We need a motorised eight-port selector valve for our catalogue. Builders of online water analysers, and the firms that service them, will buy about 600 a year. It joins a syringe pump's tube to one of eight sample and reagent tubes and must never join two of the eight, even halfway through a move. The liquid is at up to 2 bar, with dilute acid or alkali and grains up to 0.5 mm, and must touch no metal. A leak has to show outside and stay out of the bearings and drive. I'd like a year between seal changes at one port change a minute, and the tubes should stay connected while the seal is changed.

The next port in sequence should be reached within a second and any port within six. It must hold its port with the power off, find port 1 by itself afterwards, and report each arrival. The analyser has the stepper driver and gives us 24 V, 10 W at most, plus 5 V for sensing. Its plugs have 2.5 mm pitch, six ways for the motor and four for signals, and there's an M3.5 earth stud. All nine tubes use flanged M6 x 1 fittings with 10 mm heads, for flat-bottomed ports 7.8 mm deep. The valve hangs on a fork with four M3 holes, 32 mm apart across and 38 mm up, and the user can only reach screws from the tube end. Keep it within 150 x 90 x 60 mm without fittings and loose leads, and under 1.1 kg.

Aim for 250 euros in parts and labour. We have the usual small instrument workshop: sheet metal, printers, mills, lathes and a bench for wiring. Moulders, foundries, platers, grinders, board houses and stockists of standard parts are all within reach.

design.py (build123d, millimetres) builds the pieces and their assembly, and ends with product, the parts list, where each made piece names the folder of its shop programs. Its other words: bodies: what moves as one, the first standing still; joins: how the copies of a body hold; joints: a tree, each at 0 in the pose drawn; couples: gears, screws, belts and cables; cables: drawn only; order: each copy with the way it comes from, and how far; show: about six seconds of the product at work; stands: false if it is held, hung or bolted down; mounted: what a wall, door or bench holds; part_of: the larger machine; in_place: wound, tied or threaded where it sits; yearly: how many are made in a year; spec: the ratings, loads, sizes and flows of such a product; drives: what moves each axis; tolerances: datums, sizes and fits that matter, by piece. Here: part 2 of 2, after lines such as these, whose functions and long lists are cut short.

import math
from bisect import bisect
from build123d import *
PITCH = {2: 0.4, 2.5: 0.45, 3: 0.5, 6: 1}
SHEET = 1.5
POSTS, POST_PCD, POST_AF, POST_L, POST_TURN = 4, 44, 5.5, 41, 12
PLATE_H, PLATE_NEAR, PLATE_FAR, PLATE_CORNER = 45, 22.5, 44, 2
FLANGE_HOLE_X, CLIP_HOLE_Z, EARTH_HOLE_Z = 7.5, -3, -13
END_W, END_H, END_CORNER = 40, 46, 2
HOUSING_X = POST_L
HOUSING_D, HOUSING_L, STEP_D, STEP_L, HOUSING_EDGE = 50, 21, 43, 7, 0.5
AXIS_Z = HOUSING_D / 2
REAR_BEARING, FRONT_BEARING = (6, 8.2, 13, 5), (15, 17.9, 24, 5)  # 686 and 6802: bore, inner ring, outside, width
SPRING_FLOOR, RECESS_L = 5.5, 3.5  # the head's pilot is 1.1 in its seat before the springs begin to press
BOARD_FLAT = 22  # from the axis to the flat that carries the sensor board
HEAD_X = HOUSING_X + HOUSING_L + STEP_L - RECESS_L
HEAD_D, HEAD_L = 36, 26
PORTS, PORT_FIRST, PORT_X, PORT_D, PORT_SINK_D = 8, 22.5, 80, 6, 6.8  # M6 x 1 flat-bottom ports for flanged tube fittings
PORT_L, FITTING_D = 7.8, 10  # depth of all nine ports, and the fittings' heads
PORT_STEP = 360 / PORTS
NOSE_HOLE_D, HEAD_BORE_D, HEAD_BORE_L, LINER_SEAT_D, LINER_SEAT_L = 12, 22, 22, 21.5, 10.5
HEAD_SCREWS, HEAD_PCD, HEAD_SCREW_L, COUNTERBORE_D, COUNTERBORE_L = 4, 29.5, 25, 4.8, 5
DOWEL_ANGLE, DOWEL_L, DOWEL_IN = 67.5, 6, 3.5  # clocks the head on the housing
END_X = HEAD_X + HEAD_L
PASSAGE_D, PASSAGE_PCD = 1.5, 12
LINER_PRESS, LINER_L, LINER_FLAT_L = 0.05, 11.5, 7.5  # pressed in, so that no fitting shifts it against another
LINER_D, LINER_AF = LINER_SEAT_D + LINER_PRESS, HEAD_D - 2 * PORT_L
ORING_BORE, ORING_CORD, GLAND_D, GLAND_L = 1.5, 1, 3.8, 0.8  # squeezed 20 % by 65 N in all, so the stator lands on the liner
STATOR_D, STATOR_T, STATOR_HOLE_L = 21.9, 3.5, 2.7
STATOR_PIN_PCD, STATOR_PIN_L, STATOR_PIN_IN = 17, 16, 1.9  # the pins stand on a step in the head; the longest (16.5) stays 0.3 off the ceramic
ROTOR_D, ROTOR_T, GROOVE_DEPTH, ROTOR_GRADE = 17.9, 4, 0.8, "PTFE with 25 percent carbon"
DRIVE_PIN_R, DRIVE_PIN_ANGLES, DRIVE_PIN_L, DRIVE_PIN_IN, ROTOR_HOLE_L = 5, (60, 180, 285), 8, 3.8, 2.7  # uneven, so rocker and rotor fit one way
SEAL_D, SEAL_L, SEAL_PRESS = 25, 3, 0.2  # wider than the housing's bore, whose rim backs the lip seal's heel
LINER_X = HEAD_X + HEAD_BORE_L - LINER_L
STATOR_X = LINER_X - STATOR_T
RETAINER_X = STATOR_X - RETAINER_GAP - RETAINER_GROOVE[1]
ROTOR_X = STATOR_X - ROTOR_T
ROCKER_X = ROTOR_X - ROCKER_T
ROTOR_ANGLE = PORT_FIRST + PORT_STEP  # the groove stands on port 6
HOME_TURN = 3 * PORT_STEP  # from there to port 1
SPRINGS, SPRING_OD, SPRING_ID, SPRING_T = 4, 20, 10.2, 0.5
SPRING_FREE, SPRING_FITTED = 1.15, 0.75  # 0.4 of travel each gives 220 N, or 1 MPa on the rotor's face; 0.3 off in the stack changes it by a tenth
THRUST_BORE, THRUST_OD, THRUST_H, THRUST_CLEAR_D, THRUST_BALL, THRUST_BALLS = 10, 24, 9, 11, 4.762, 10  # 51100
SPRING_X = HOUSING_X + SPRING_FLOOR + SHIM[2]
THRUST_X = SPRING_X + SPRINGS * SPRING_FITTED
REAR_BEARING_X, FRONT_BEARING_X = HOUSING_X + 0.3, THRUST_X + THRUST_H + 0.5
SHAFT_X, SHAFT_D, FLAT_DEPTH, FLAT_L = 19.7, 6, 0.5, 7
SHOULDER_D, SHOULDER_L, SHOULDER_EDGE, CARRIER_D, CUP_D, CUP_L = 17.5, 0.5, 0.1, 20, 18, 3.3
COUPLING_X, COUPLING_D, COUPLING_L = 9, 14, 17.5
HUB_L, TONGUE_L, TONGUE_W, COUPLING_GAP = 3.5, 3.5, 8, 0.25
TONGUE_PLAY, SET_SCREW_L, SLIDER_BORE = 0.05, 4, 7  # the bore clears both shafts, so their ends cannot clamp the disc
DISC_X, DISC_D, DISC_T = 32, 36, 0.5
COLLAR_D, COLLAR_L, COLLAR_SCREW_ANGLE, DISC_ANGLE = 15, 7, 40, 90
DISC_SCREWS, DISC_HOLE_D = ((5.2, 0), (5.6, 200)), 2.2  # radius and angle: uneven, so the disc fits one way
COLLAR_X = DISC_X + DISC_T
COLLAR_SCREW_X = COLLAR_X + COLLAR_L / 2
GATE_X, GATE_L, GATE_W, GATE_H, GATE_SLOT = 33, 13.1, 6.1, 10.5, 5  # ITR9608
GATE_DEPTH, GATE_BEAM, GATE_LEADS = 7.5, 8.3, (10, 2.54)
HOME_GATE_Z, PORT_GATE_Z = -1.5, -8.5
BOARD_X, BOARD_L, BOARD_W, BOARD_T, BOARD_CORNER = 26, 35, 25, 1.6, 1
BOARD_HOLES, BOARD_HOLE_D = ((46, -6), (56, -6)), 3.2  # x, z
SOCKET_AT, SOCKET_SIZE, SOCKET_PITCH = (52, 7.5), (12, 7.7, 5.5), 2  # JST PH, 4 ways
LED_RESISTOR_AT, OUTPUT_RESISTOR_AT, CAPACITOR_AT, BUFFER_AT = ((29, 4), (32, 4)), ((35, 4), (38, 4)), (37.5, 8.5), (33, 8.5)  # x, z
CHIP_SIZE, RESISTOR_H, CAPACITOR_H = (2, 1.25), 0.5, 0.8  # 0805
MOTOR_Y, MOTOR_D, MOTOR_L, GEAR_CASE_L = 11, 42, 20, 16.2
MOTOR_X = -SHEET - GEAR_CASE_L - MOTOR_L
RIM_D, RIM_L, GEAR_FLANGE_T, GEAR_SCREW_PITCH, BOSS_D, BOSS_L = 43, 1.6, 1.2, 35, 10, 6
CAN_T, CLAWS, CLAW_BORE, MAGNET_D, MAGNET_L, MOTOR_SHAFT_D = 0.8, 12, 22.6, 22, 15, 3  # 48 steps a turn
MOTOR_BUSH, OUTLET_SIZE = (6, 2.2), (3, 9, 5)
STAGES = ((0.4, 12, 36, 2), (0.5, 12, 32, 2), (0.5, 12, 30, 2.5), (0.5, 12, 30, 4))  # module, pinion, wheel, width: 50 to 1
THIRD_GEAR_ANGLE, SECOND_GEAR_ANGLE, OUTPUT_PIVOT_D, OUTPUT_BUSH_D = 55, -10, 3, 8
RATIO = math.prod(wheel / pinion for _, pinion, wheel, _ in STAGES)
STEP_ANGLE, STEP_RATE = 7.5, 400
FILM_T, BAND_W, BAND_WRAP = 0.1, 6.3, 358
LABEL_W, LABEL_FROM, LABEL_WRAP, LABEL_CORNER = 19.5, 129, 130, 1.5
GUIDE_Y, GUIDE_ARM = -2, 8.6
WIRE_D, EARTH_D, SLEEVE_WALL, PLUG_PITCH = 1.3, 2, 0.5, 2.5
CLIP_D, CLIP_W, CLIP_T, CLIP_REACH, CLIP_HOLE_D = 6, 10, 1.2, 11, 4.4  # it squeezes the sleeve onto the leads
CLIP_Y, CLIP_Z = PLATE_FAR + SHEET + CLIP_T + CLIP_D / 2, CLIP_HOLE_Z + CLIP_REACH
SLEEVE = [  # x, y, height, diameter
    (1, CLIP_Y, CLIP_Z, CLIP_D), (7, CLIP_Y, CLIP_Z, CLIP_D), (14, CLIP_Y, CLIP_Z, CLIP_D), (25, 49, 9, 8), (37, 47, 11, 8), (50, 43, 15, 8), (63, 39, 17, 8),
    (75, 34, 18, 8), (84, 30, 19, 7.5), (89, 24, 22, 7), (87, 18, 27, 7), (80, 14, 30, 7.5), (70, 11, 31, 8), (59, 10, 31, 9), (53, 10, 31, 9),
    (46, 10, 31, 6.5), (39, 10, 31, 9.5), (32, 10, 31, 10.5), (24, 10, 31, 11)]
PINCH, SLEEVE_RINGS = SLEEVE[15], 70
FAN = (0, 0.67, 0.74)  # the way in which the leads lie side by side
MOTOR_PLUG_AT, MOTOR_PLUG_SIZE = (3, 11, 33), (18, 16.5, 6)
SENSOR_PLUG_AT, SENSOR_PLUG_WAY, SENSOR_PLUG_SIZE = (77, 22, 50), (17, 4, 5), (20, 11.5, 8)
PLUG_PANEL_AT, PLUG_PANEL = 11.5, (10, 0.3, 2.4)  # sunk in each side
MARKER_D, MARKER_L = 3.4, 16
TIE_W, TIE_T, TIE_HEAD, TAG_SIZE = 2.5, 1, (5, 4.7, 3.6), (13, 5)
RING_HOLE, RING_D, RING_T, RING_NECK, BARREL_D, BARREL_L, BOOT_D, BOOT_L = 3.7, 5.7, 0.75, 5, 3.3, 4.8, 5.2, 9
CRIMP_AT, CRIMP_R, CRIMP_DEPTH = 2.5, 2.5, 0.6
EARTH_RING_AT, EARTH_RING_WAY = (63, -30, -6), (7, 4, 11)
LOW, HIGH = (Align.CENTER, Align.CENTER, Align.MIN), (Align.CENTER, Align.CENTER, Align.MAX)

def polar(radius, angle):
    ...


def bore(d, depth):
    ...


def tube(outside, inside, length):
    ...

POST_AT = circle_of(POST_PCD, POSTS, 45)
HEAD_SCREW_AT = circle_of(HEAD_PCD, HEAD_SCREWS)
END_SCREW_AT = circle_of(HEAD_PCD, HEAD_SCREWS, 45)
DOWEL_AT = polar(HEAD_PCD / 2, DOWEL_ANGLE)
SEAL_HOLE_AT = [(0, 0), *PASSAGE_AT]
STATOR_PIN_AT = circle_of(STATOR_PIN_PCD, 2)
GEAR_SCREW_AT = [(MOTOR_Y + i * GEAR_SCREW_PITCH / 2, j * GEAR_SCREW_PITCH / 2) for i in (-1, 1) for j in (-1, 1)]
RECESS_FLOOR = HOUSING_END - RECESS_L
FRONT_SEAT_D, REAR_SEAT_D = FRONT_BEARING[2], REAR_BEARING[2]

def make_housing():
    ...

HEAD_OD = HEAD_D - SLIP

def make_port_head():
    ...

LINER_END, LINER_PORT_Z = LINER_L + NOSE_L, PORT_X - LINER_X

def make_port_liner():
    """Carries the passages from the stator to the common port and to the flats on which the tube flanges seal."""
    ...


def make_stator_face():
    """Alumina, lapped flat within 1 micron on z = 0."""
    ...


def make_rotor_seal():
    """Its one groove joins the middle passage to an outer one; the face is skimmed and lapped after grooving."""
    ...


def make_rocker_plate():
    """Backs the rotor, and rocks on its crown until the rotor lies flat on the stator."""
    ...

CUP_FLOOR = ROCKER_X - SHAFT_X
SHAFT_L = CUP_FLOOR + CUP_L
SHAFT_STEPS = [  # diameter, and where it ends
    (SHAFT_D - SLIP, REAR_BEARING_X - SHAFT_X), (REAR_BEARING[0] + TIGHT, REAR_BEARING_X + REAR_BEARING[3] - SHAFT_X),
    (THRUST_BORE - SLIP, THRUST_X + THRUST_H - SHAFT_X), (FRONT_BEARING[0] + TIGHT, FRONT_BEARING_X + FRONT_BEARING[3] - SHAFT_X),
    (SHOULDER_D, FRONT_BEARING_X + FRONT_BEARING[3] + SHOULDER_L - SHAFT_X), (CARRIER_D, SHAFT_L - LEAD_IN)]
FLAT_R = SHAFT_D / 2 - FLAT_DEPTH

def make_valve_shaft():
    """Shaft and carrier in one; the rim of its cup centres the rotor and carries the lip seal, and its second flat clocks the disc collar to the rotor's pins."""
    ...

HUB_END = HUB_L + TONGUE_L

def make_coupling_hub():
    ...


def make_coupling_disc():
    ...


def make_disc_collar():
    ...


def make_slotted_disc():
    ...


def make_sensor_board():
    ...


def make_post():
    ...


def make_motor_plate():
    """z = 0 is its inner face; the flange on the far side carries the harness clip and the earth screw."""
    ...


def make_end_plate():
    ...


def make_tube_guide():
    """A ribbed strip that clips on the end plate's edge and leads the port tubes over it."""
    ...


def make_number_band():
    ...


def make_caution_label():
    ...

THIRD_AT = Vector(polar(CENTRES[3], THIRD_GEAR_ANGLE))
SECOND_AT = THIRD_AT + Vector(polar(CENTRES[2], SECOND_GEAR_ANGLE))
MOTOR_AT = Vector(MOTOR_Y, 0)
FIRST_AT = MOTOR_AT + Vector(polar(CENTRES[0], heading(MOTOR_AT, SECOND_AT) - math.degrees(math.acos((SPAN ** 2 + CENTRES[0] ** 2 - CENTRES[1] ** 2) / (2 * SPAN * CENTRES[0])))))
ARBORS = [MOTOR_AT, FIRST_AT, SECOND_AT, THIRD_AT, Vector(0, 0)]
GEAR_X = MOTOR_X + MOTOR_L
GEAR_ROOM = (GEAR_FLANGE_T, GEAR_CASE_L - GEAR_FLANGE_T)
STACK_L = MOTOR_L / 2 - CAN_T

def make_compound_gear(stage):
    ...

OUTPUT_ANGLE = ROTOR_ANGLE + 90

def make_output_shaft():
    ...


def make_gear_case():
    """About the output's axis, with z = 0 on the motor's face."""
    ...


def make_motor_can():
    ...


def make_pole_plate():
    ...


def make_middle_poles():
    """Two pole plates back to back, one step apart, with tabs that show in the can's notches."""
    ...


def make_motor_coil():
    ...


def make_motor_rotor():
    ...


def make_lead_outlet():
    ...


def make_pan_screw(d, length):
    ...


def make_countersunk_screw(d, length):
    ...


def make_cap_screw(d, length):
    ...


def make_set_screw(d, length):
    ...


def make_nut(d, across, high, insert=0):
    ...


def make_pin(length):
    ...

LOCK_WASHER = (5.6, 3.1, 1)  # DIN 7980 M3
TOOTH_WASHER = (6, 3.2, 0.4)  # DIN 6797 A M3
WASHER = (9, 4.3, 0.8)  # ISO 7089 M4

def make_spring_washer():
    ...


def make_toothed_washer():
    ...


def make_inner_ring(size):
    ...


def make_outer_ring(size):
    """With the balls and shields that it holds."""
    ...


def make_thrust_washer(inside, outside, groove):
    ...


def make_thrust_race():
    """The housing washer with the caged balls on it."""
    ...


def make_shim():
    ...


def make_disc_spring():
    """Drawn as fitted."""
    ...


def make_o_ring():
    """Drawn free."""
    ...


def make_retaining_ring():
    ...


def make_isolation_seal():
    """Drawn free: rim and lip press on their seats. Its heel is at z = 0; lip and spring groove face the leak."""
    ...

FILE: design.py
def make_light_gate():
    """Stands on z = 0 with its leads downward."""
    with BuildPart() as gate:
        Box(GATE_L, GATE_W, GATE_H, align=LOW)
        chamfer(gate.edges().filter_by(Axis.Y).group_by(Axis.Z)[-1][0], 1)
        with Locations((0, 0, GATE_H)):
            Box(GATE_SLOT, GATE_W, GATE_DEPTH, align=HIGH, mode=Mode.SUBTRACT)
        with Locations((0, 0, GATE_BEAM)):  # apertures
            Box(GATE_SLOT + 1, 0.8, 1.2, mode=Mode.SUBTRACT)
        with GridLocations(*GATE_LEADS, 2, 2):
            Box(0.45, 0.45, BOARD_T + 1, align=HIGH)
    return gate.part


def make_board_chip(high):
    with BuildPart() as chip:
        Box(*CHIP_SIZE, high, align=LOW)
    return chip.part


def make_sensor_buffer():
    """SOT-23 with six leads, which stand on z = 0."""
    with BuildPart() as buffer:
        with Locations((0, 0, 0.1)):
            Box(2.9, 1.6, 1.1, align=LOW)
        with GridLocations(0.95, 2, 3, 2):
            Box(0.4, 0.8, 0.2, align=LOW)
    return buffer.part


BOARD_PLUG = (9.8, 6.9, 4.4)  # JST PHR-4
BOARD_PLUG_IN = 5


def make_board_socket():
    """Its mouth looks along -y."""
    with BuildPart() as socket:
        Box(*SOCKET_SIZE, align=LOW)
        with Locations((0, -SOCKET_SIZE[1] / 2, SOCKET_SIZE[2] / 2)):
            Box(BOARD_PLUG[0] + 0.1, 2 * BOARD_PLUG_IN, BOARD_PLUG[2] + 0.1, mode=Mode.SUBTRACT)
            Box(3.1, 2 * BOARD_PLUG_IN, SOCKET_SIZE[2], align=LOW, mode=Mode.SUBTRACT)  # keyway
    return socket.part


def make_board_plug():
    with BuildPart() as plug:
        Box(*BOARD_PLUG, align=(Align.CENTER, Align.MAX, Align.CENTER))
        Box(3, BOARD_PLUG[1], SOCKET_SIZE[2] / 2, align=(Align.CENTER, Align.MAX, Align.MIN))  # key
        with Locations(Plane.XZ.offset(BOARD_PLUG[1]).location):
            with GridLocations(SOCKET_PITCH, 0, 4, 1):
                bore(WIRE_D + 0.2, 2)
    return plug.part


def make_motor_plug():
    """Six ways, 2.5 pitch; the leads enter at x = 0 and the mouth looks along x."""
    length, width, high = MOTOR_PLUG_SIZE
    with BuildPart() as plug:
        with BuildSketch():
            half = [(0, width / 2), (7.5, width / 2), (7.5, width / 2 + 0.6), (10.5, width / 2 + 1.2), (length, width / 2 + 1.2), (length, 2.3), (length - 0.6, 2.3)]
            Polygon(*[(x, -y) for x, y in half], *half[::-1], align=None)
        extrude(amount=high / 2, both=True)
        with Locations((length, 0, 0)):
            Box(length, width, high - 1.6, mode=Mode.SUBTRACT)
        with GridLocations(0, PLUG_PITCH, 1, 6):
            Box(6, 2, 3, mode=Mode.SUBTRACT)
            with Locations((length / 2, 0, 0)):
                Box(6, 0.6, 0.6, align=(Align.MIN, Align.CENTER, Align.CENTER))
        with Locations((length - 4, 0, high / 2)):  # catch for the mate's latch
            Box(2, 4, 0.8, align=LOW)
    return plug.part


def make_sensor_plug():
    """Four ways, 2.5 pitch, with a latch on its back; the leads enter at x = 0."""
    length, width, high = SENSOR_PLUG_SIZE
    with BuildPart() as plug:
        with BuildSketch(Plane.XZ):
            Polygon((0, -1.8), (3, -3), (4, -high / 2), (length, -high / 2 + 1), (length, -1.6), (length - 2, -1.6), (length - 2, 1.4), (length, 1.4), (length, 2.8),
                    (13.5, 2.8), (13.5, high / 2 + 0.6), (10, high / 2 + 0.6), (10, high / 2 - 0.2), (9, high / 2 - 0.2), (9, high / 2 + 0.3), (4.5, high / 2 + 0.3),
                    (4, 1.8), (0, 1.8), align=None)
        extrude(amount=width / 2, both=True)
        with Locations((PLUG_PANEL_AT, 0, 0)):
            with GridLocations(0, width - PLUG_PANEL[1], 1, 2):
                Box(*PLUG_PANEL, mode=Mode.SUBTRACT)
        with Locations((length, 0, 0)):
            Box(length, width - 1.6, 3, mode=Mode.SUBTRACT)
        with GridLocations(0, PLUG_PITCH, 1, 4):
            Box(6, 2, 2.2, mode=Mode.SUBTRACT)
            with Locations((length / 2, 0, 0)):
                Box(6, 0.6, 0.6, align=(Align.MIN, Align.CENTER, Align.CENTER))
    return plug.part


def make_cable_tie(bundle, tag=False):
    """Round a bundle along z, with its head on +x."""
    with BuildPart() as tie:
        with Locations((0, 0, -TIE_W / 2)):
            add(tube(bundle + 2 * TIE_T, bundle, TIE_W))
        with Locations((bundle / 2 + 0.2, 0, 0)):
            Box(TIE_HEAD[2], TIE_HEAD[0], TIE_HEAD[1], align=(Align.MIN, Align.CENTER, Align.CENTER))
        fillet(tie.faces().sort_by(Axis.X)[-1].edges(), 0.6)
        with Locations((bundle / 2 + 0.2 + TIE_HEAD[2] / 2, 0, 0)):  # the slot for the tail, which is cut flush
            Box(TIE_T + 0.6, TIE_HEAD[0], TIE_W + 0.4, mode=Mode.SUBTRACT)
        if tag:
            with Locations(Location((bundle / 2 + TIE_HEAD[2] - TIE_T, 0, 0), (0, 12, 45))):
                Box(TIE_T, TAG_SIZE[1], TAG_SIZE[0], align=LOW)
    return tie.part


def make_ring_terminal():
    with BuildPart() as terminal:
        with BuildSketch():
            Circle(RING_D / 2)
            Rectangle(RING_NECK - 0.2, 0.85 * BARREL_D, align=(Align.MIN, Align.CENTER))
            Circle(RING_HOLE / 2, mode=Mode.SUBTRACT)
        extrude(amount=RING_T)
        with BuildSketch(Plane.YZ.offset(RING_NECK - 0.8)):
            with Locations((0, BARREL_D / 2)):
                Circle(BARREL_D / 2)
                Circle(EARTH_D / 2, mode=Mode.SUBTRACT)
        extrude(amount=BARREL_L)
    return terminal.part


def make_terminal_boot():
    with BuildPart() as boot:
        with BuildSketch(Plane.YZ.offset(RING_NECK)):
            with Locations((0, BARREL_D / 2)):
                Circle(BOOT_D / 2)
                Circle(BARREL_D / 2, mode=Mode.SUBTRACT)
        extrude(amount=BOOT_L)
        fillet(boot.edges().filter_by(GeomType.CIRCLE).group_by(SortBy.RADIUS)[-1], 0.5)
        with Locations((RING_NECK + CRIMP_AT, 0, (BARREL_D + BOOT_D) / 2 + CRIMP_R - CRIMP_DEPTH)):  # the crimp's dent
            Sphere(CRIMP_R, rotation=(90, 0, 0), mode=Mode.SUBTRACT)
    return boot.part


def make_harness_clip():
    """A P-clip; its lower leg lies on z = 0, the sleeve runs along y and the screw is at +x."""
    end = CLIP_REACH + CLIP_W / 2
    with BuildPart() as clip:
        with BuildSketch(Plane.XZ):
            with Locations((0, CLIP_D / 2 + CLIP_T)):
                Circle(CLIP_D / 2 + CLIP_T)
            Rectangle(end, 2 * CLIP_T, align=(Align.MIN, Align.MIN))
            with Locations((0, CLIP_D / 2 + CLIP_T)):
                Circle(CLIP_D / 2, mode=Mode.SUBTRACT)
        extrude(amount=CLIP_W / 2, both=True)
        fillet(clip.edges().filter_by(Axis.Z).group_by(Axis.X)[-1], 0.4 * CLIP_W)
        with Locations((CLIP_REACH, 0)):
            Hole(CLIP_HOLE_D / 2)
    return clip.part


def ways(points):
    """The direction of a run at each of its points."""
    legs = [(b - a).normalized() for a, b in zip(points, points[1:])]
    return [legs[0], *((a + b).normalized() for a, b in zip(legs, legs[1:])), legs[-1]]


def across(way):
    """Two directions square to a run: the one in which its leads fan out."""
    side = way.cross(Vector(FAN)).normalized()
    return side.cross(way), side


SLEEVE_AT = [Vector(row[:3]) for row in SLEEVE]


def make_sleeve():
    with BuildPart() as sleeve:
        run = Edge.make_spline(SLEEVE_AT, ways(SLEEVE_AT))
        marks = [0, *(run.param_at_point(at) for at in SLEEVE_AT[1:-1]), 1]
        rings = []
        for k in range(SLEEVE_RINGS + 1):
            along = k / SLEEVE_RINGS
            i = min(bisect(marks, along), len(marks) - 1)
            blend = (1 - math.cos(math.pi * (along - marks[i - 1]) / (marks[i] - marks[i - 1]))) / 2
            rings.append((SLEEVE[i - 1][3] * (1 - blend) + SLEEVE[i][3] * blend, Plane(run @ along, across(run % along)[0], run % along)))
        for wall, mode in ((0, Mode.ADD), (SLEEVE_WALL, Mode.SUBTRACT)):
            loft([Face(Wire.make_circle(d / 2 - wall, plane)) for d, plane in rings], mode=mode)
    return sleeve.part


# ---- Places
UP = Vector(0, 0, AXIS_Z)


def on_axis(x, at=(0, 0), turn=0, way=1):
    """z along the valve, towards the head or (way -1) the motor."""
    y, z, *_ = at
    return Plane((x, y, AXIS_Z + z), (0, *polar(1, turn)), (way, 0, 0)).location


def radial(x, radius, angle):
    return Plane(Vector(x, *polar(radius, angle)) + UP, (1, 0, 0), (0, *polar(1, angle))).location


def far_side(x, y, z, along=(1, 0, 0), way=1):
    return Plane(Vector(x, y, z) + UP, along, (0, way, 0)).location


def free(at, x_way, z_way):
    x_way = Vector(x_way).normalized()
    return Plane(Vector(at) + UP, x_way, x_way.cross(Vector(z_way)).cross(x_way)).location


def spot(place, *point):
    """A point of a placed piece, as the harness counts it."""
    return (place * Pos(*point)).position - UP


FRONT = Vector(1, 0, 0).cross(Vector(FAN))
FLANGE_Y, BOARD_Y = PLATE_FAR + SHEET, BOARD_FLAT + BOARD_T
MOTOR_PLUG_PLACE = free(MOTOR_PLUG_AT, (-1, 0, 0), FRONT)
SENSOR_PLUG_PLACE = free(SENSOR_PLUG_AT, SENSOR_PLUG_WAY, FAN)
BOARD_PLUG_PLACE = far_side(SOCKET_AT[0], BOARD_Y + SOCKET_SIZE[2] / 2, SOCKET_AT[1] + SOCKET_SIZE[1] / 2 - BOARD_PLUG_IN)
EARTH_PLACES = [far_side(FLANGE_HOLE_X, FLANGE_Y + TOOTH_WASHER[2], EARTH_HOLE_Z), free(EARTH_RING_AT, EARTH_RING_WAY, FRONT)]


def bundled(points, row, column):
    """One lead's points in a bundle that follows a run."""
    points = [Vector(p) for p in points]
    return [p + (across(way)[0] * row + across(way)[1] * column) * (WIRE_D + 0.02) for p, way in zip(points, ways(points))]


MOTOR_LEADS = {"black": (1.5, 0), "#c8203c": (1, -0.87), "brown": (0, -0.87), "orange": (0.5, 0), "red": (1, 0.87), "yellow": (0, 0.87)}  # row and column in the sleeve
SENSOR_LEADS = {"grey": (-0.5, 0), "white": (-1, -0.87), "#20204a": (-1.5, 0), "#181818": (-1, 0.87)}
SENSOR_LOOP = [(54, 29, 23), (53, 36, 28), (47, 44, 30), (38, 49, 29), (28, 53, 23), (19, 56, 13), (13, 59, 4), (6, 61, -2), (-3, 61, -3), (-9, 57, 0), (-7, 52, 4)]
SENSOR_TAIL = [(13, 5, 28), (2, 3, 27), (-9, 3, 27), (-17, 3, 28), (-23, 5, 28), (-27, 10, 28), (-27, 16, 28), (-23, 20, 27), (-15, 21, 26), (1, 21, 26), (18, 21, 25),
               (32, 21, 25), (42, 22, 28), (54, 24, 35), (65, 24, 42)]
EARTH_RUN = [(29, 52, -13), (27, 60, -10), (21, 62, -3), (22, 59, 6), (33, 56, 19), (45, 50, 31), (56, 42, 40), (69, 35, 44), (79, 28, 44), (83, 16, 45), (84, 4, 43),
             (82, -6, 38), (79, -15, 31), (76, -21, 22), (73, -25, 13)]
TAIL_WAYS = ways([Vector(p) for p in SENSOR_TAIL])
TAIL_D = 3.6


def motor_lead(k, row, column):
    start = Vector(MOTOR_X + MOTOR_L / 2 + (1.5 - row) * 1.4 - 1, MOTOR_Y + MOTOR_D / 2 + OUTLET_SIZE[0], column * 1.6)
    inside = bundled(SLEEVE_AT, row, column)
    pin = (k - 2.5) * PLUG_PITCH
    return [start, start + Vector(0, 3, 0), inside[0] + Vector(-23, -4, -3), inside[0] + Vector(-12, 0, 0), *inside, spot(MOTOR_PLUG_PLACE, -2, pin, 0), spot(MOTOR_PLUG_PLACE, 3, pin, 0)]


def sensor_lead(k, row, column):
    inside = bundled(SLEEVE_AT, row, column)
    pin, way = (k - 1.5) * SOCKET_PITCH, (k - 1.5) * PLUG_PITCH
    return [spot(BOARD_PLUG_PLACE, pin, 2 - BOARD_PLUG[1], 0), spot(BOARD_PLUG_PLACE, pin, -2 - BOARD_PLUG[1], 0), *bundled(SENSOR_LOOP, row + 1, column), *inside,
            *bundled(SENSOR_TAIL, row + 1, column), spot(SENSOR_PLUG_PLACE, -2, way, 0), spot(SENSOR_PLUG_PLACE, 3, way, 0)]


def earth_lead():
    first, last = ([spot(place, x, 0, BARREL_D / 2) for x in (RING_NECK + 2, RING_NECK + BOOT_L + 1)] for place in EARTH_PLACES)
    return [*first, *map(Vector, EARTH_RUN), *last[::-1]]


def cable(d, colour, points):
    return {"d": d, "finish": f"{colour} plastic", "through": [["frame", list(p + UP), list(way)] for p, way in zip(points, ways(points))]}


MARKED = motor_lead(0, *MOTOR_LEADS["black"])[-3:-1]
MARKER_WAY = (MARKED[0] - MARKED[1]).normalized()

if __name__ == "__main__":
    pan_screw, set_screw, short_pin, pole_plate = make_pan_screw(3, 6), make_set_screw(3, SET_SCREW_L), make_pin(DOWEL_L), make_pole_plate()
    hub, post, spring, gate = make_coupling_hub(), make_post(), make_disc_spring(), make_light_gate()
    motor_middle, set_screw_r = MOTOR_X + MOTOR_L / 2, FLAT_R + SET_SCREW_L
    assembly = Compound(children=[
        on_axis(HOUSING_X) * make_housing(),  # Housing-1
        on_axis(HEAD_X) * make_port_head(),  # Port head-1
        on_axis(HEAD_X - DOWEL_IN, DOWEL_AT) * short_pin,  # Head dowel-1
        *[on_axis(END_X - COUNTERBORE_L, at) * make_cap_screw(2.5, HEAD_SCREW_L) for at in HEAD_SCREW_AT],  # Head screw
        on_axis(LINER_X) * make_port_liner(),  # Port liner-1
        *[on_axis(LINER_X + GLAND_L / 2, at) * make_o_ring() for at in SEAL_HOLE_AT],  # Passage O-ring
        on_axis(STATOR_X) * make_stator_face(),  # Stator face-1
        *[on_axis(STATOR_X + STATOR_T - STATOR_PIN_IN, at) * make_pin(STATOR_PIN_L) for at in STATOR_PIN_AT],  # Stator pin
        on_axis(RETAINER_X) * make_retaining_ring(),  # Stator retaining ring-1
        on_axis(HEAD_X) * make_isolation_seal(),  # Isolation seal-1
        on_axis(SHAFT_X, turn=ROTOR_ANGLE) * make_valve_shaft(),  # Valve shaft-1
        on_axis(ROCKER_X, turn=ROTOR_ANGLE) * make_rocker_plate(),  # Rocker plate-1
        on_axis(ROTOR_X, turn=ROTOR_ANGLE) * make_rotor_seal(),  # Rotor seal-1
        *[on_axis(ROCKER_X - DRIVE_PIN_IN, polar(DRIVE_PIN_R, ROTOR_ANGLE + a)) * make_pin(DRIVE_PIN_L) for a in DRIVE_PIN_ANGLES],  # Drive pin
        on_axis(REAR_BEARING_X) * make_inner_ring(REAR_BEARING),  # Rear bearing inner ring-1
        on_axis(REAR_BEARING_X) * make_outer_ring(REAR_BEARING),  # Rear bearing outer ring-1
        on_axis(FRONT_BEARING_X) * make_inner_ring(FRONT_BEARING),  # Front bearing inner ring-1
        on_axis(FRONT_BEARING_X) * make_outer_ring(FRONT_BEARING),  # Front bearing outer ring-1
        on_axis(HOUSING_X + SPRING_FLOOR) * make_shim(),  # Preload shim-1
        *[on_axis(SPRING_X + (k + k % 2) * SPRING_FITTED, way=(-1) ** k) * spring for k in range(SPRINGS)],  # Disc spring
        on_axis(THRUST_X) * make_thrust_race(),  # Thrust bearing race-1
        on_axis(THRUST_X + THRUST_H, way=-1) * make_thrust_washer(THRUST_BORE, THRUST_OD, THRUST_BALL / 2 + 0.01),  # Thrust bearing shaft washer-1
        on_axis(COLLAR_X, turn=DISC_ANGLE) * make_disc_collar(),  # Disc collar-1
        on_axis(DISC_X, turn=DISC_ANGLE) * make_slotted_disc(),  # Slotted disc-1
        *[on_axis(DISC_X, polar(r, DISC_ANGLE + a), way=-1) * make_pan_screw(2, 4) for r, a in DISC_SCREWS],  # Disc screw, thread lock
        radial(COLLAR_SCREW_X, set_screw_r, DISC_ANGLE + COLLAR_SCREW_ANGLE) * set_screw,  # Set screw, thread lock-1
        far_side(BOARD_X, BOARD_FLAT, 0) * make_sensor_board(),  # Sensor board-1
        far_side(GATE_X, BOARD_FLAT, HOME_GATE_Z, way=-1) * gate,  # Home sensor-1
        far_side(GATE_X, BOARD_FLAT, PORT_GATE_Z, way=-1) * gate,  # Port sensor-1
        far_side(SOCKET_AT[0], BOARD_Y, SOCKET_AT[1]) * make_board_socket(),  # Board socket-1
        *[far_side(x, BOARD_Y, z) * make_board_chip(RESISTOR_H) for x, z in LED_RESISTOR_AT],  # LED resistor
        *[far_side(x, BOARD_Y, z) * make_board_chip(RESISTOR_H) for x, z in OUTPUT_RESISTOR_AT],  # Output resistor
        far_side(CAPACITOR_AT[0], BOARD_Y, CAPACITOR_AT[1]) * make_board_chip(CAPACITOR_H),  # Board capacitor-1
        far_side(BUFFER_AT[0], BOARD_Y, BUFFER_AT[1]) * make_sensor_buffer(),  # Sensor buffer-1
        BOARD_PLUG_PLACE * make_board_plug(),  # Board plug-1
        *[far_side(x, BOARD_Y, z) * pan_screw for x, z in BOARD_HOLES],  # Board screw, thread lock
        on_axis(COUPLING_X + COUPLING_L, turn=ROTOR_ANGLE, way=-1) * hub,  # Coupling hub-1
        on_axis(COUPLING_X, turn=OUTPUT_ANGLE) * hub,  # Coupling hub-2
        on_axis(COUPLING_X + HUB_L + COUPLING_GAP, turn=ROTOR_ANGLE) * make_coupling_disc(),  # Coupling disc-1
        radial(COUPLING_X + COUPLING_L - HUB_END / 2, set_screw_r, ROTOR_ANGLE) * set_screw,  # Set screw, thread lock-2
        radial(COUPLING_X + HUB_END / 2, set_screw_r, OUTPUT_ANGLE) * set_screw,  # Set screw, thread lock-3
        *[on_axis(0, at, POST_TURN) * post for at in POST_AT],  # Post
        on_axis(0) * make_motor_plate(),  # Motor plate-1
        *[on_axis(-SHEET, at, way=-1) * make_countersunk_screw(2, 5) for at in POST_AT],  # Post screw, thread lock
        on_axis(GEAR_X) * make_gear_case(),  # Gear case-1
        on_axis(GEAR_X + GEAR_ROOM[1]) * tube(OUTPUT_BUSH_D, SHAFT_D, BOSS_L + GEAR_FLANGE_T),  # Output bush-1
        on_axis(GEAR_X) * make_output_shaft(),  # Output shaft-1
        on_axis(GEAR_X, THIRD_AT) * make_compound_gear(2),  # Third gear-1
        on_axis(GEAR_X, SECOND_AT) * make_compound_gear(1),  # Second gear-1
        on_axis(GEAR_X, FIRST_AT) * make_compound_gear(0),  # First gear-1
        on_axis(MOTOR_X, MOTOR_AT) * make_motor_rotor(),  # Motor rotor-1
        on_axis(MOTOR_X, MOTOR_AT) * make_motor_can(),  # Motor can-1
        *[on_axis(x, MOTOR_AT) * tube(MOTOR_BUSH[0], MOTOR_SHAFT_D, MOTOR_BUSH[1]) for x in (MOTOR_X - CAN_T, GEAR_X + CAN_T - MOTOR_BUSH[1])],  # Motor bush
        *[on_axis(motor_middle - way * STACK_L, MOTOR_AT, steps * STEP_ANGLE, way) * pole_plate for way, steps in ((1, 0), (-1, 3))],  # Pole plate
        on_axis(motor_middle, MOTOR_AT) * make_middle_poles(),  # Middle poles-1
        *[on_axis(motor_middle + (k - 1) * STACK_L + CAN_T, MOTOR_AT) * make_motor_coil() for k in (0, 1)],  # Motor coil
        on_axis(motor_middle, MOTOR_AT) * make_lead_outlet(),  # Lead outlet-1
        *[on_axis(-SHEET - GEAR_FLANGE_T, at, way=-1) * make_spring_washer() for at in GEAR_SCREW_AT],  # Spring washer
        *[on_axis(-SHEET - GEAR_FLANGE_T - LOCK_WASHER[2], at, way=-1) * pan_screw for at in GEAR_SCREW_AT],  # Motor screw
        on_axis(END_X) * make_end_plate(),  # End plate-1
        *[on_axis(END_X + SHEET, at) * pan_screw for at in END_SCREW_AT],  # End plate screw, thread lock
        Pos(END_X + SHEET / 2, GUIDE_Y, AXIS_Z + END_H / 2) * make_tube_guide(),  # Tube guide-1
        on_axis(END_X - BAND_W - 2 * FILM_T, turn=-45) * make_number_band(),  # Number band-1
        on_axis(HOUSING_X + (HOUSING_L - LABEL_W) / 2, turn=LABEL_FROM) * make_caution_label(),  # Caution label-1
        far_side(FLANGE_HOLE_X, FLANGE_Y, CLIP_Z, (0, 0, -1)) * make_harness_clip(),  # Harness clip-1
        far_side(FLANGE_HOLE_X, FLANGE_Y + 2 * CLIP_T, CLIP_HOLE_Z) * tube(*WASHER),  # Clip washer-1
        far_side(FLANGE_HOLE_X, FLANGE_Y + 2 * CLIP_T + WASHER[2], CLIP_HOLE_Z) * make_pan_screw(4, 10),  # Clip screw-1
        far_side(FLANGE_HOLE_X, PLATE_FAR, CLIP_HOLE_Z, way=-1) * make_nut(4, 7, 3.2, 1.8),  # Clip nut-1
        far_side(FLANGE_HOLE_X, FLANGE_Y, EARTH_HOLE_Z) * make_toothed_washer(),  # Toothed washer-1
        far_side(FLANGE_HOLE_X, FLANGE_Y + TOOTH_WASHER[2] + RING_T, EARTH_HOLE_Z) * pan_screw,  # Earth screw-1
        far_side(FLANGE_HOLE_X, PLATE_FAR, EARTH_HOLE_Z, way=-1) * make_nut(3, 5.5, 2.4),  # Earth nut-1
        *[place * make_ring_terminal() for place in EARTH_PLACES],  # Earth terminal
        *[place * make_terminal_boot() for place in EARTH_PLACES],  # Terminal boot
        Pos(UP) * make_sleeve(),  # Harness sleeve-1
        free(PINCH[:3], FRONT - Vector(FAN), (1, 0, 0)) * make_cable_tie(PINCH[3]),  # Sleeve tie-1
        Plane(Vector(SENSOR_TAIL[4]) + UP, TAIL_WAYS[4].cross(Vector(FAN)) * -1, TAIL_WAYS[4]).location * make_cable_tie(TAIL_D),  # Lead tie-1
        Plane(Vector(SENSOR_TAIL[-1]) + UP, across(TAIL_WAYS[-1])[0] * -1, TAIL_WAYS[-1]).location * make_cable_tie(TAIL_D, True),  # Marker tie-1
        Plane(MARKED[1] + UP, z_dir=MARKER_WAY).location * tube(MARKER_D, MARKER_D - 1, MARKER_L),  # Marker tube-1
        MOTOR_PLUG_PLACE * make_motor_plug(),  # Motor plug-1
        SENSOR_PLUG_PLACE * make_sensor_plug(),  # Sensor plug-1
    ])


def made(folder, material, finish, **more):
    return {"folder": folder, "material": material, "finish": finish, **more}


def bought(name, material, finish, grams, **more):
    return {"bought": name, "material": material, "finish": finish, "grams": grams, **more}


def standard(name):
    return {"bought": name, "material": "stainless steel A2", "finish": "stainless steel"}


def copies(name, count):
    return [f"{name}-{k + 1}" for k in range(count)]


def hinge(name, at, x):
    return {"name": name, "type": "hinge", "on": "frame", "moves": name, "at": [x, at.X, AXIS_Z + at.Y], "axis": [1, 0, 0]}


def fit(d, z, size, **more):
    return {"at": [0, d / 2, z], "size": size, **more}


def level(radius, z, place, **more):
    return {"at": [0, radius, z], "place": place, **more}


def put(names, way, travel):
    return {"put": [names] if isinstance(names, str) else names, "from": list(way), "travel": travel}


GEAR_MOTOR = "geared PM stepper motor 42 mm, 24 V 0.2 A unipolar, 7.5 deg, 20 mN m, with spur gearbox 50:1"
THRUST = "stainless thrust ball bearing S51100, 10 x 24 x 9"
TERMINAL = "crimp ring terminal M3.5, red, 0.5-1.5 mm2"
GATE = "slotted optical switch ITR9608-F, 5 V 20 mA"
BOARD_CHIPS = [*copies("LED resistor", 2), *copies("Output resistor", 2), "Board capacitor-1", "Sensor buffer-1"]
GEAR_MOTOR_PARTS = ["Gear case-1", "Output bush-1", "Output shaft-1", "Third gear-1", "Second gear-1", "First gear-1", "Motor rotor-1", "Motor can-1", "Lead outlet-1",
                    *copies("Motor bush", 2), *copies("Pole plate", 2), "Middle poles-1", *copies("Motor coil", 2)]
TRAIN = [("valve", "Output shaft-1"), ("third gear", "Third gear-1"), ("second gear", "Second gear-1"), ("first gear", "First gear-1"), ("motor", "Motor rotor-1")]
HEAD_END_WAY, MOTOR_END_WAY, FAR, NEAR, TOP = (1, 0, 0), (-1, 0, 0), (0, 1, 0), (0, -1, 0), (0, 0, 1)
PORT_TIME, PORT_WAIT = PORT_STEP * RATIO / STEP_ANGLE / STEP_RATE, 0.5

product = {
    "name": "Motorised eight-port selector valve",
    "yearly": 600,
    "pieces": {
        "Housing": made("housing", "stainless steel 303", "polished stainless steel"),
        "Port head": made("port_head", "stainless steel 316", "polished stainless steel"),
        # It bears the reagents' dilute acids and alkali. A finger-tight fitting puts 18 MPa on its seat and 4 on its thread, of 70 at yield.
        "Port liner": made("port_liner", "PPSU", "white plastic"),
        "Rotor seal": made("rotor_seal", "PTFE", "dark grey plastic"),  # the rod is ordered as ROTOR_GRADE, which is cut like plain PTFE
        "Rocker plate": made("rocker_plate", "stainless steel 316", "stainless steel"),
        "Valve shaft": made("valve_shaft", "stainless steel 303", "stainless steel"),
        "Disc collar": made("disc_collar", "stainless steel 303", "stainless steel"),
        "Slotted disc": made("slotted_disc", "stainless steel 304", "stainless steel"),
        "Sensor board": made("sensor_board", "FR4", "green plastic"),
        "Coupling hub": made("coupling_hub", "aluminium 6061-T6", "anodised aluminium"),
        "Coupling disc": made("coupling_disc", "acetal (POM)", "#1c7fe0 plastic"),
        "Post": made("post", "stainless steel 303", "stainless steel"),
        "Motor plate": made("motor_plate", "stainless steel 304", "stainless steel"),
        "End plate": made("end_plate", "stainless steel 304", "stainless steel"),
        "Tube guide": made("tube_guide", "PA12", "white plastic"),
        "Number band": made("number_band", "PET", "white plastic", flexible=True),
        "Caution label": made("caution_label", "PET", "clear", flexible=True),
        # No catalogue part: a ceramics works presses, fires and laps it to these sizes
        "Stator face": bought("lapped alumina valve disc 22 x 3.5, nine holes", "alumina ceramic", "#ece4d0 plastic", 4.8),
        "Passage O-ring": {"bought": "ORING 1.5x1", "material": "rubber FKM", "finish": "brown rubber"},
        "Stator retaining ring": bought("light spiral retaining ring for a 22 bore, 1.4 x 0.5, groove 22.6 x 0.6", "stainless steel 316", "stainless steel", 0.37, flexible=True),
        "Isolation seal": bought("spring-energised PTFE lip seal 20 x 25 x 3, Hastelloy spring", "PTFE", "dark grey plastic", 1, flexible=True),
        "Rear bearing inner ring": {"bought": "BEARING 686"},
        "Rear bearing outer ring": {"bought": "BEARING 686"},
        "Front bearing inner ring": {"bought": "BEARING 6802"},
        "Front bearing outer ring": {"bought": "BEARING 6802"},
        "Thrust bearing race": bought(THRUST, "stainless steel 440C", "ground steel", 12.4),  # its balls and cage go round at half the shaft's speed
        "Thrust bearing shaft washer": bought(THRUST, "stainless steel 440C", "ground steel", 7.6),
        "Disc spring": bought(f"stainless disc spring DIN 2093 C, 20 x 10.2 x 0.5, {SPRING_FREE} high free, 220 N as fitted", "stainless spring steel 301", "stainless steel", 0.91, flexible=True),
        "Preload shim": bought("stainless shim ring 17 x 24 x 1, DIN 988", "stainless spring steel 301", "stainless steel", 1.7),  # a thinner or thicker one sets the preload
        "Head dowel": standard("ISO2338 2x6"),
        "Drive pin": standard("ISO2338 2x8"),
        "Stator pin": standard("ISO2338 2x16"),
        "Head screw": standard("ISO4762 M2.5x25"),
        "Disc screw, thread lock": standard("ISO7045 M2x4"),
        "Set screw, thread lock": standard("ISO4026 M3x4"),
        **{name: standard("ISO7045 M3x6") for name in ("Board screw, thread lock", "Motor screw", "End plate screw, thread lock", "Earth screw")},
        "Clip screw": standard("ISO7045 M4x10"),
        "Clip nut": standard("ISO10511 M4"),
        "Earth nut": standard("ISO4032 M3"),
        "Post screw, thread lock": bought("countersunk screw ISO 7046 M2x5, cross recess", "stainless steel A2", "stainless steel", 0.13,
                                          threads=[{"male": True, "d": 2, "pitch": PITCH[2], "from": [0, 0, -1.2], "to": [0, 0, -5]}]),
        "Spring washer": bought("spring lock washer M3, DIN 7980, square section, 3.1 x 5.6 x 1", "stainless steel A2", "stainless steel", 0.1),
        "Toothed washer": bought("toothed lock washer M3, DIN 6797 A", "stainless steel A2", "stainless steel", 0.05),
        "Clip washer": standard("ISO7089 M4"),
        "Motor can": bought(GEAR_MOTOR, "zinc steel", "zinc steel", 33),
        "Pole plate": bought(GEAR_MOTOR, "steel", "steel", 6.5),
        "Middle poles": bought(GEAR_MOTOR, "steel", "zinc steel", 13),
        "Motor coil": bought(GEAR_MOTOR, "copper", "copper", 22),
        "Motor bush": bought(GEAR_MOTOR, "sintered bronze", "bronze", 0.3),
        "Motor rotor": bought(GEAR_MOTOR, "ferrite magnet on a steel shaft", "dark grey steel", 26),
        "Lead outlet": bought(GEAR_MOTOR, "PBT", "white plastic", 0.3),
        "Gear case": bought(GEAR_MOTOR, "steel", "nickel", 55),
        "Output bush": bought(GEAR_MOTOR, "sintered bronze", "bronze", 1),
        "First gear": bought(GEAR_MOTOR, "brass", "brass", 3.5),
        "Second gear": bought(GEAR_MOTOR, "hardened steel", "steel", 4),
        "Third gear": bought(GEAR_MOTOR, "hardened steel", "steel", 4.5),
        "Output shaft": bought(GEAR_MOTOR, "hardened steel", "steel", 10),
        "Home sensor": bought(GATE, "PC", "black plastic", 0.7),
        "Port sensor": bought(GATE, "PC", "black plastic", 0.7),
        "Board socket": bought("socket JST S4B-PH-SM4-TB, 4 ways, 2 A", "PA6", "white plastic", 0.4),
        "LED resistor": bought("chip resistor 270 ohm, 0805, 0.125 W", "alumina ceramic", "black plastic", 0.005),
        "Output resistor": bought("chip resistor 47 kilohm, 0805, 0.125 W", "alumina ceramic", "black plastic", 0.005),
        "Board capacitor": bought("ceramic chip capacitor 100 nF, 0805, 50 V", "alumina ceramic", "brown plastic", 0.01),
        "Sensor buffer": bought("dual Schmitt-trigger buffer 74LVC2G17, SOT-23-6", "epoxy, tinned copper leads", "black plastic", 0.01),
        "Board plug": bought("plug JST PHR-4 with crimp contacts, 2 A", "PA6", "white plastic", 0.2),
        "Motor plug": bought("wire-to-wire plug, 6 ways, 2.5 mm pitch, 3 A", "PA6", "white plastic", 1.6),
        "Sensor plug": bought("wire-to-wire plug, 4 ways, 2.5 mm pitch, 3 A", "PA6", "white plastic", 1.2),
        "Earth terminal": bought(TERMINAL, "copper, tinned", "tin", 0.42),
        "Terminal boot": bought(TERMINAL, "PVC", "#c01838 plastic", 0.1),

        "Harness sleeve": bought("PVC cable sleeving 8 x 0.5, 170 long", "soft PVC", "#707476 plastic", 2.8, flexible=True),
        "Harness clip": bought("nylon P-clip 6 mm, 10 wide, M4, black", "PA6", "black plastic", 0.65, flexible=True),
        "Sleeve tie": bought("cable tie 2.5 x 100, nylon, 80 N", "PA66", "white plastic", 0.3, flexible=True),
        "Lead tie": bought("cable tie 2.5 x 100, nylon, 80 N", "PA66", "white plastic", 0.3, flexible=True),
        "Marker tie": bought("marker cable tie 2.5 x 100 with tag, nylon", "PA66", "white plastic", 0.4, flexible=True),
        "Marker tube": bought("wire marker tube 3.4 x 16", "soft PVC", "white plastic", 0.1, flexible=True),
    },
    "bodies": {
        "frame": ["Housing-1"],
        # The coupling disc slides on its tongues, so the output shaft may stand up to 0.5 off the valve's axis; here they turn as one
        "valve": ["Valve shaft-1", "Rocker plate-1", "Rotor seal-1", *copies("Drive pin", 3), "Rear bearing inner ring-1", "Front bearing inner ring-1",
                  "Thrust bearing shaft washer-1", "Disc collar-1", "Slotted disc-1", *copies("Disc screw, thread lock", 2), *copies("Set screw, thread lock", 3), *copies("Coupling hub", 2),
                  "Coupling disc-1", "Output shaft-1"],
        **{body: [copy] for body, copy in TRAIN[1:]},
    },
    "joins": [
        # The pins are m6 in H7, a light drive fit, and each is shut in at both ends. The posts' studs go in with thread lock.
        ["Head dowel-1", "Housing-1", "press"], ["Port liner-1", "Port head-1", "press"], ["Isolation seal-1", "Port head-1", "press"],
        *[[pin, "Port head-1", "press"] for pin in copies("Stator pin", 2)],
        *[[part, "Valve shaft-1", "press"] for part in (*copies("Drive pin", 3), "Rear bearing inner ring-1", "Front bearing inner ring-1")],
        *[[part, "Sensor board-1", "solder"] for part in ("Home sensor-1", "Port sensor-1", "Board socket-1", *BOARD_CHIPS)],
        ["Board plug-1", "Board socket-1", "press"],  # held by its contacts and friction lock, and pulled by hand
        ["Tube guide-1", "End plate-1", "snap"],
        ["Number band-1", "Port head-1", "glue"], ["Caution label-1", "Housing-1", "glue"],
        ["Harness clip-1", "Harness sleeve-1", "clamp"], ["Sleeve tie-1", "Harness sleeve-1", "tie"],
    ],
    "joints": [hinge("valve", ARBORS[4], HOUSING_X + HOUSING_L / 2), *[hinge(body, at, GEAR_X + GEAR_CASE_L / 2) for (body, _), at in zip(TRAIN[1:4], ARBORS[3:0:-1])],
               hinge("motor", MOTOR_AT, MOTOR_X + MOTOR_L / 2)],
    "couples": [{"follows": fast[0], "drive": slow[0], "ratio": -stage[2] / stage[1], "between": [fast[1], slow[1]]} for slow, fast, stage in zip(TRAIN, TRAIN[1:], STAGES[::-1])],
    # 20 mN m running and 25 at a crawl, x 50 x 0.65 for four meshes, against 0.23 N m of seal friction, which also holds the port.
    # It always turns the same way, so the play in gears, coupling and pins drops out.
    "drives": [{"joint": "valve", "by": ["Motor can-1", "Motor rotor-1"], "rated": 0.6, "peak": 0.8, "speed": STEP_ANGLE * STEP_RATE / RATIO, "brake": False}],
    # Supply and control come from the analyser, which powers the motor only while it moves, and cuts the drive if a sensor edge fails to come.
    #   24 V, 0.4 A, unipolar stepper driver -> motor plug -> six leads (black, brown, orange and yellow phases, two red commons) -> motor
    #   5 V, 28 mA -> sensor plug -> grey (plus) and black (ground) leads -> board socket -> both light gates and their buffer
    #   port sensor -> white lead, home sensor -> blue lead -> sensor plug -> two 5 V inputs
    #   protective earth -> ring terminal -> green and yellow lead -> earth screw and nut on the motor plate
    "cables": [*[cable(WIRE_D, colour, motor_lead(k, *place)) for k, (colour, place) in enumerate(MOTOR_LEADS.items())],
               *[cable(WIRE_D, colour, sensor_lead(k, *place)) for k, (colour, place) in enumerate(SENSOR_LEADS.items())],
               cable(EARTH_D, "#2f9e55", earth_lead())],
    "order": [
        {"put": ["Housing-1"]},
        put(["Head dowel-1", "Preload shim-1"], HEAD_END_WAY, 30),
        {"group": "spindle", "steps": [
            {"put": ["Valve shaft-1"]}, put(copies("Drive pin", 3), HEAD_END_WAY, 10),
            put(["Front bearing inner ring-1", "Front bearing outer ring-1"], MOTOR_END_WAY, 50),
            put(["Thrust bearing shaft washer-1", "Thrust bearing race-1"], MOTOR_END_WAY, 45),
            *[put(spring, MOTOR_END_WAY, 35) for spring in copies("Disc spring", SPRINGS)[::-1]],
            put(["Rear bearing inner ring-1", "Rear bearing outer ring-1"], MOTOR_END_WAY, 30)]},
        put("@spindle", HEAD_END_WAY, 55), put("Rocker plate-1", HEAD_END_WAY, 10), put("Rotor seal-1", HEAD_END_WAY, 10),
        {"group": "head", "steps": [
            {"put": ["Port head-1"]}, put(copies("Stator pin", 2), MOTOR_END_WAY, 30),
            *[put(parts, MOTOR_END_WAY, 35) for parts in ("Port liner-1", copies("Passage O-ring", len(SEAL_HOLE_AT)), "Stator face-1")],
            {"put": ["Stator retaining ring-1"], "in_place": "wound"}, put("Isolation seal-1", MOTOR_END_WAY, 10)]},
        # The head enters its pilot, then finds the dowel; its screws draw it the last 1.8 down against O-rings and springs, until it seats on the housing.
        put("@head", HEAD_END_WAY, 15), put(copies("Head screw", HEAD_SCREWS), HEAD_END_WAY, 35),
        # The collar stops on the bearing and its screw finds the flat; the disc is centred by the shaft.
        put("Disc collar-1", MOTOR_END_WAY, 25), put("Set screw, thread lock-1", (0, *polar(1, DISC_ANGLE + COLLAR_SCREW_ANGLE)), 25),
        put("Slotted disc-1", MOTOR_END_WAY, 20), put(copies("Disc screw, thread lock", 2), MOTOR_END_WAY, 20),
        {"group": "board", "steps": [{"put": ["Sensor board-1"]}, put([*BOARD_CHIPS, "Board socket-1"], FAR, 8), put(["Home sensor-1", "Port sensor-1"], NEAR, 8)]},
        put("@board", FAR, 20), put(copies("Board screw, thread lock", 2), FAR, 15),
        # Port 1 is centred by flow, turning the working way; the disc is turned in its slots until the home gate switches at the controller's lead, and its screws are locked.
        # Each hub is locked against a setting fork, one from the housing and one from the gearhead's flange, so neither shaft's length reaches the disc's gaps.
        put("Coupling hub-1", MOTOR_END_WAY, 12), put("Set screw, thread lock-2", (0, *polar(1, ROTOR_ANGLE)), 25),
        put(copies("Post", POSTS), MOTOR_END_WAY, 45), put("Motor plate-1", MOTOR_END_WAY, 20), put(copies("Post screw, thread lock", POSTS), MOTOR_END_WAY, 12),
        {"group": "drive", "steps": [{"put": GEAR_MOTOR_PARTS}, put("Coupling hub-2", HEAD_END_WAY, 12), put("Set screw, thread lock-3", (0, *polar(1, OUTPUT_ANGLE)), 10)]},
        put("Coupling disc-1", MOTOR_END_WAY, 30),
        put("@drive", MOTOR_END_WAY, 25), put(copies("Spring washer", 4), MOTOR_END_WAY, 40), put(copies("Motor screw", 4), MOTOR_END_WAY, 45),
        {"put": ["Number band-1"], "in_place": "wound"}, put("Caution label-1", (0, *polar(1, LABEL_FROM + LABEL_WRAP / 2)), 20),
        put("End plate-1", HEAD_END_WAY, 10), put(copies("End plate screw, thread lock", HEAD_SCREWS), HEAD_END_WAY, 12), put("Tube guide-1", TOP, 10),
        put("Board plug-1", TOP, 20), put("Toothed washer-1", FAR, 8), put(["Earth terminal-1", "Terminal boot-1"], FAR, 8), put("Earth screw-1", FAR, 12), put("Earth nut-1", NEAR, 6),
        {"put": ["Harness sleeve-1"], "in_place": "threaded"}, {"put": ["Harness clip-1"], "in_place": "opened"},
        put("Clip washer-1", FAR, 12), put("Clip screw-1", FAR, 15), put("Clip nut-1", NEAR, 8),
        {"put": ["Marker tube-1"], "in_place": "threaded"}, put("Motor plug-1", MOTOR_END_WAY, 10), put("Sensor plug-1", SENSOR_PLUG_WAY, 10),
        put(["Earth terminal-2", "Terminal boot-2"], NEAR, 10), {"put": ["Sleeve tie-1", "Lead tie-1", "Marker tie-1"], "in_place": "tied"},
    ],
    "show": [{"move": {"valve": HOME_TURN}, "seconds": 3 * PORT_TIME, "steady": True},
             *[{"move": {"valve": HOME_TURN + k * PORT_STEP}, "seconds": seconds, "steady": True} for k in range(1, 4) for seconds in (PORT_TIME, PORT_WAIT)]],
    "tolerances": {  # the bores of the housing are cut in one chucking, and so are the head's seat, pilot and bores
        "Housing": {"general": "ISO 2768-mK", "datums": [[0, (HEAD_D + FRONT_SEAT_D) / 4 + 2, RECESS_FLOOR], [0, 0, RECESS_FLOOR + RECESS_L / 2]],
                    "features": [fit(HEAD_D, RECESS_FLOOR + RECESS_L / 2, "H7", ra=0.8),
                                 *[fit(d, z, "H7", position=0.02, ra=0.8) for d, z in ((REAR_SEAT_D, SPRING_FLOOR / 2), (FRONT_SEAT_D, HOUSING_L))]]},
        "Port head": {"general": "ISO 2768-mK", "datums": [[*polar(HEAD_PCD / 2, 45), 0], [0, HEAD_OD / 2, RECESS_L / 2]],
                      "features": [fit(HEAD_OD, RECESS_L / 2, "h7", ra=0.8), fit(SEAL_D, SEAL_L / 2, "H8", position=0.03, ra=0.8),
                                   fit(LINER_SEAT_D, HEAD_BORE_L - 2, "H7", position=0.03), level(STATOR_PIN_PCD / 2, HEAD_BORE_L, 0.03)]},
        "Port liner": {"general": "ISO 2768-mK", "datums": [[0, STATOR_PIN_PCD / 2, LINER_L], [0, LINER_D / 2, LINER_FLAT_L + 1]],
                       "features": [fit(LINER_D, LINER_FLAT_L + 1, "js8"), level(STATOR_PIN_PCD / 2, 0, 0.03, ra=0.8)]},
        "Rotor seal": {"general": "ISO 2768-mK", "datums": [[0, 0, 0], [0, ROTOR_D / 2, ROTOR_T / 2]], "features": [level(PASSAGE_PCD / 2, ROTOR_T, 0.03, ra=0.2)]},
        "Valve shaft": {"general": "ISO 2768-mK", "datums": [[0, SHOULDER_D / 2 - 0.7, SHAFT_STEPS[3][1]], [0, SHAFT_STEPS[3][0] / 2, SHAFT_STEPS[3][1] - 2]],
                        "features": [*[fit(d, end - 2, "js5", position=0.01) for d, end in (SHAFT_STEPS[1], SHAFT_STEPS[3])],
                                     fit(CARRIER_D, SHAFT_L - 2, "h7", position=0.02, ra=0.4), level(2, CUP_FLOOR, 0.05)]}},
    "stands": False, "mounted": ["End plate-1"], "part_of": "online water analyser",
    "spec": {
        "grams": 970,
        "volts": 24, "watts": 10,
        "loads": [{"joint": "valve", "newton_metres": 0.3}, {"in": "Port liner-1", "bar": 2}],
        "mates": [["Port head-1", "M6"], ["Port liner-1", "M6"]],
        "flows": [{"of": "water", "bar": 2, "in": [LINER_X + LINER_END - PORT_L - 0.5, 0, AXIS_Z], "out": list(radial(PORT_X, LINER_AF / 2 - 0.5, ROTOR_ANGLE).position),
                   "open": {"valve": 0}, "shut": {"valve": PORT_STEP / 2}, "bore": 0.8}],
    },
}
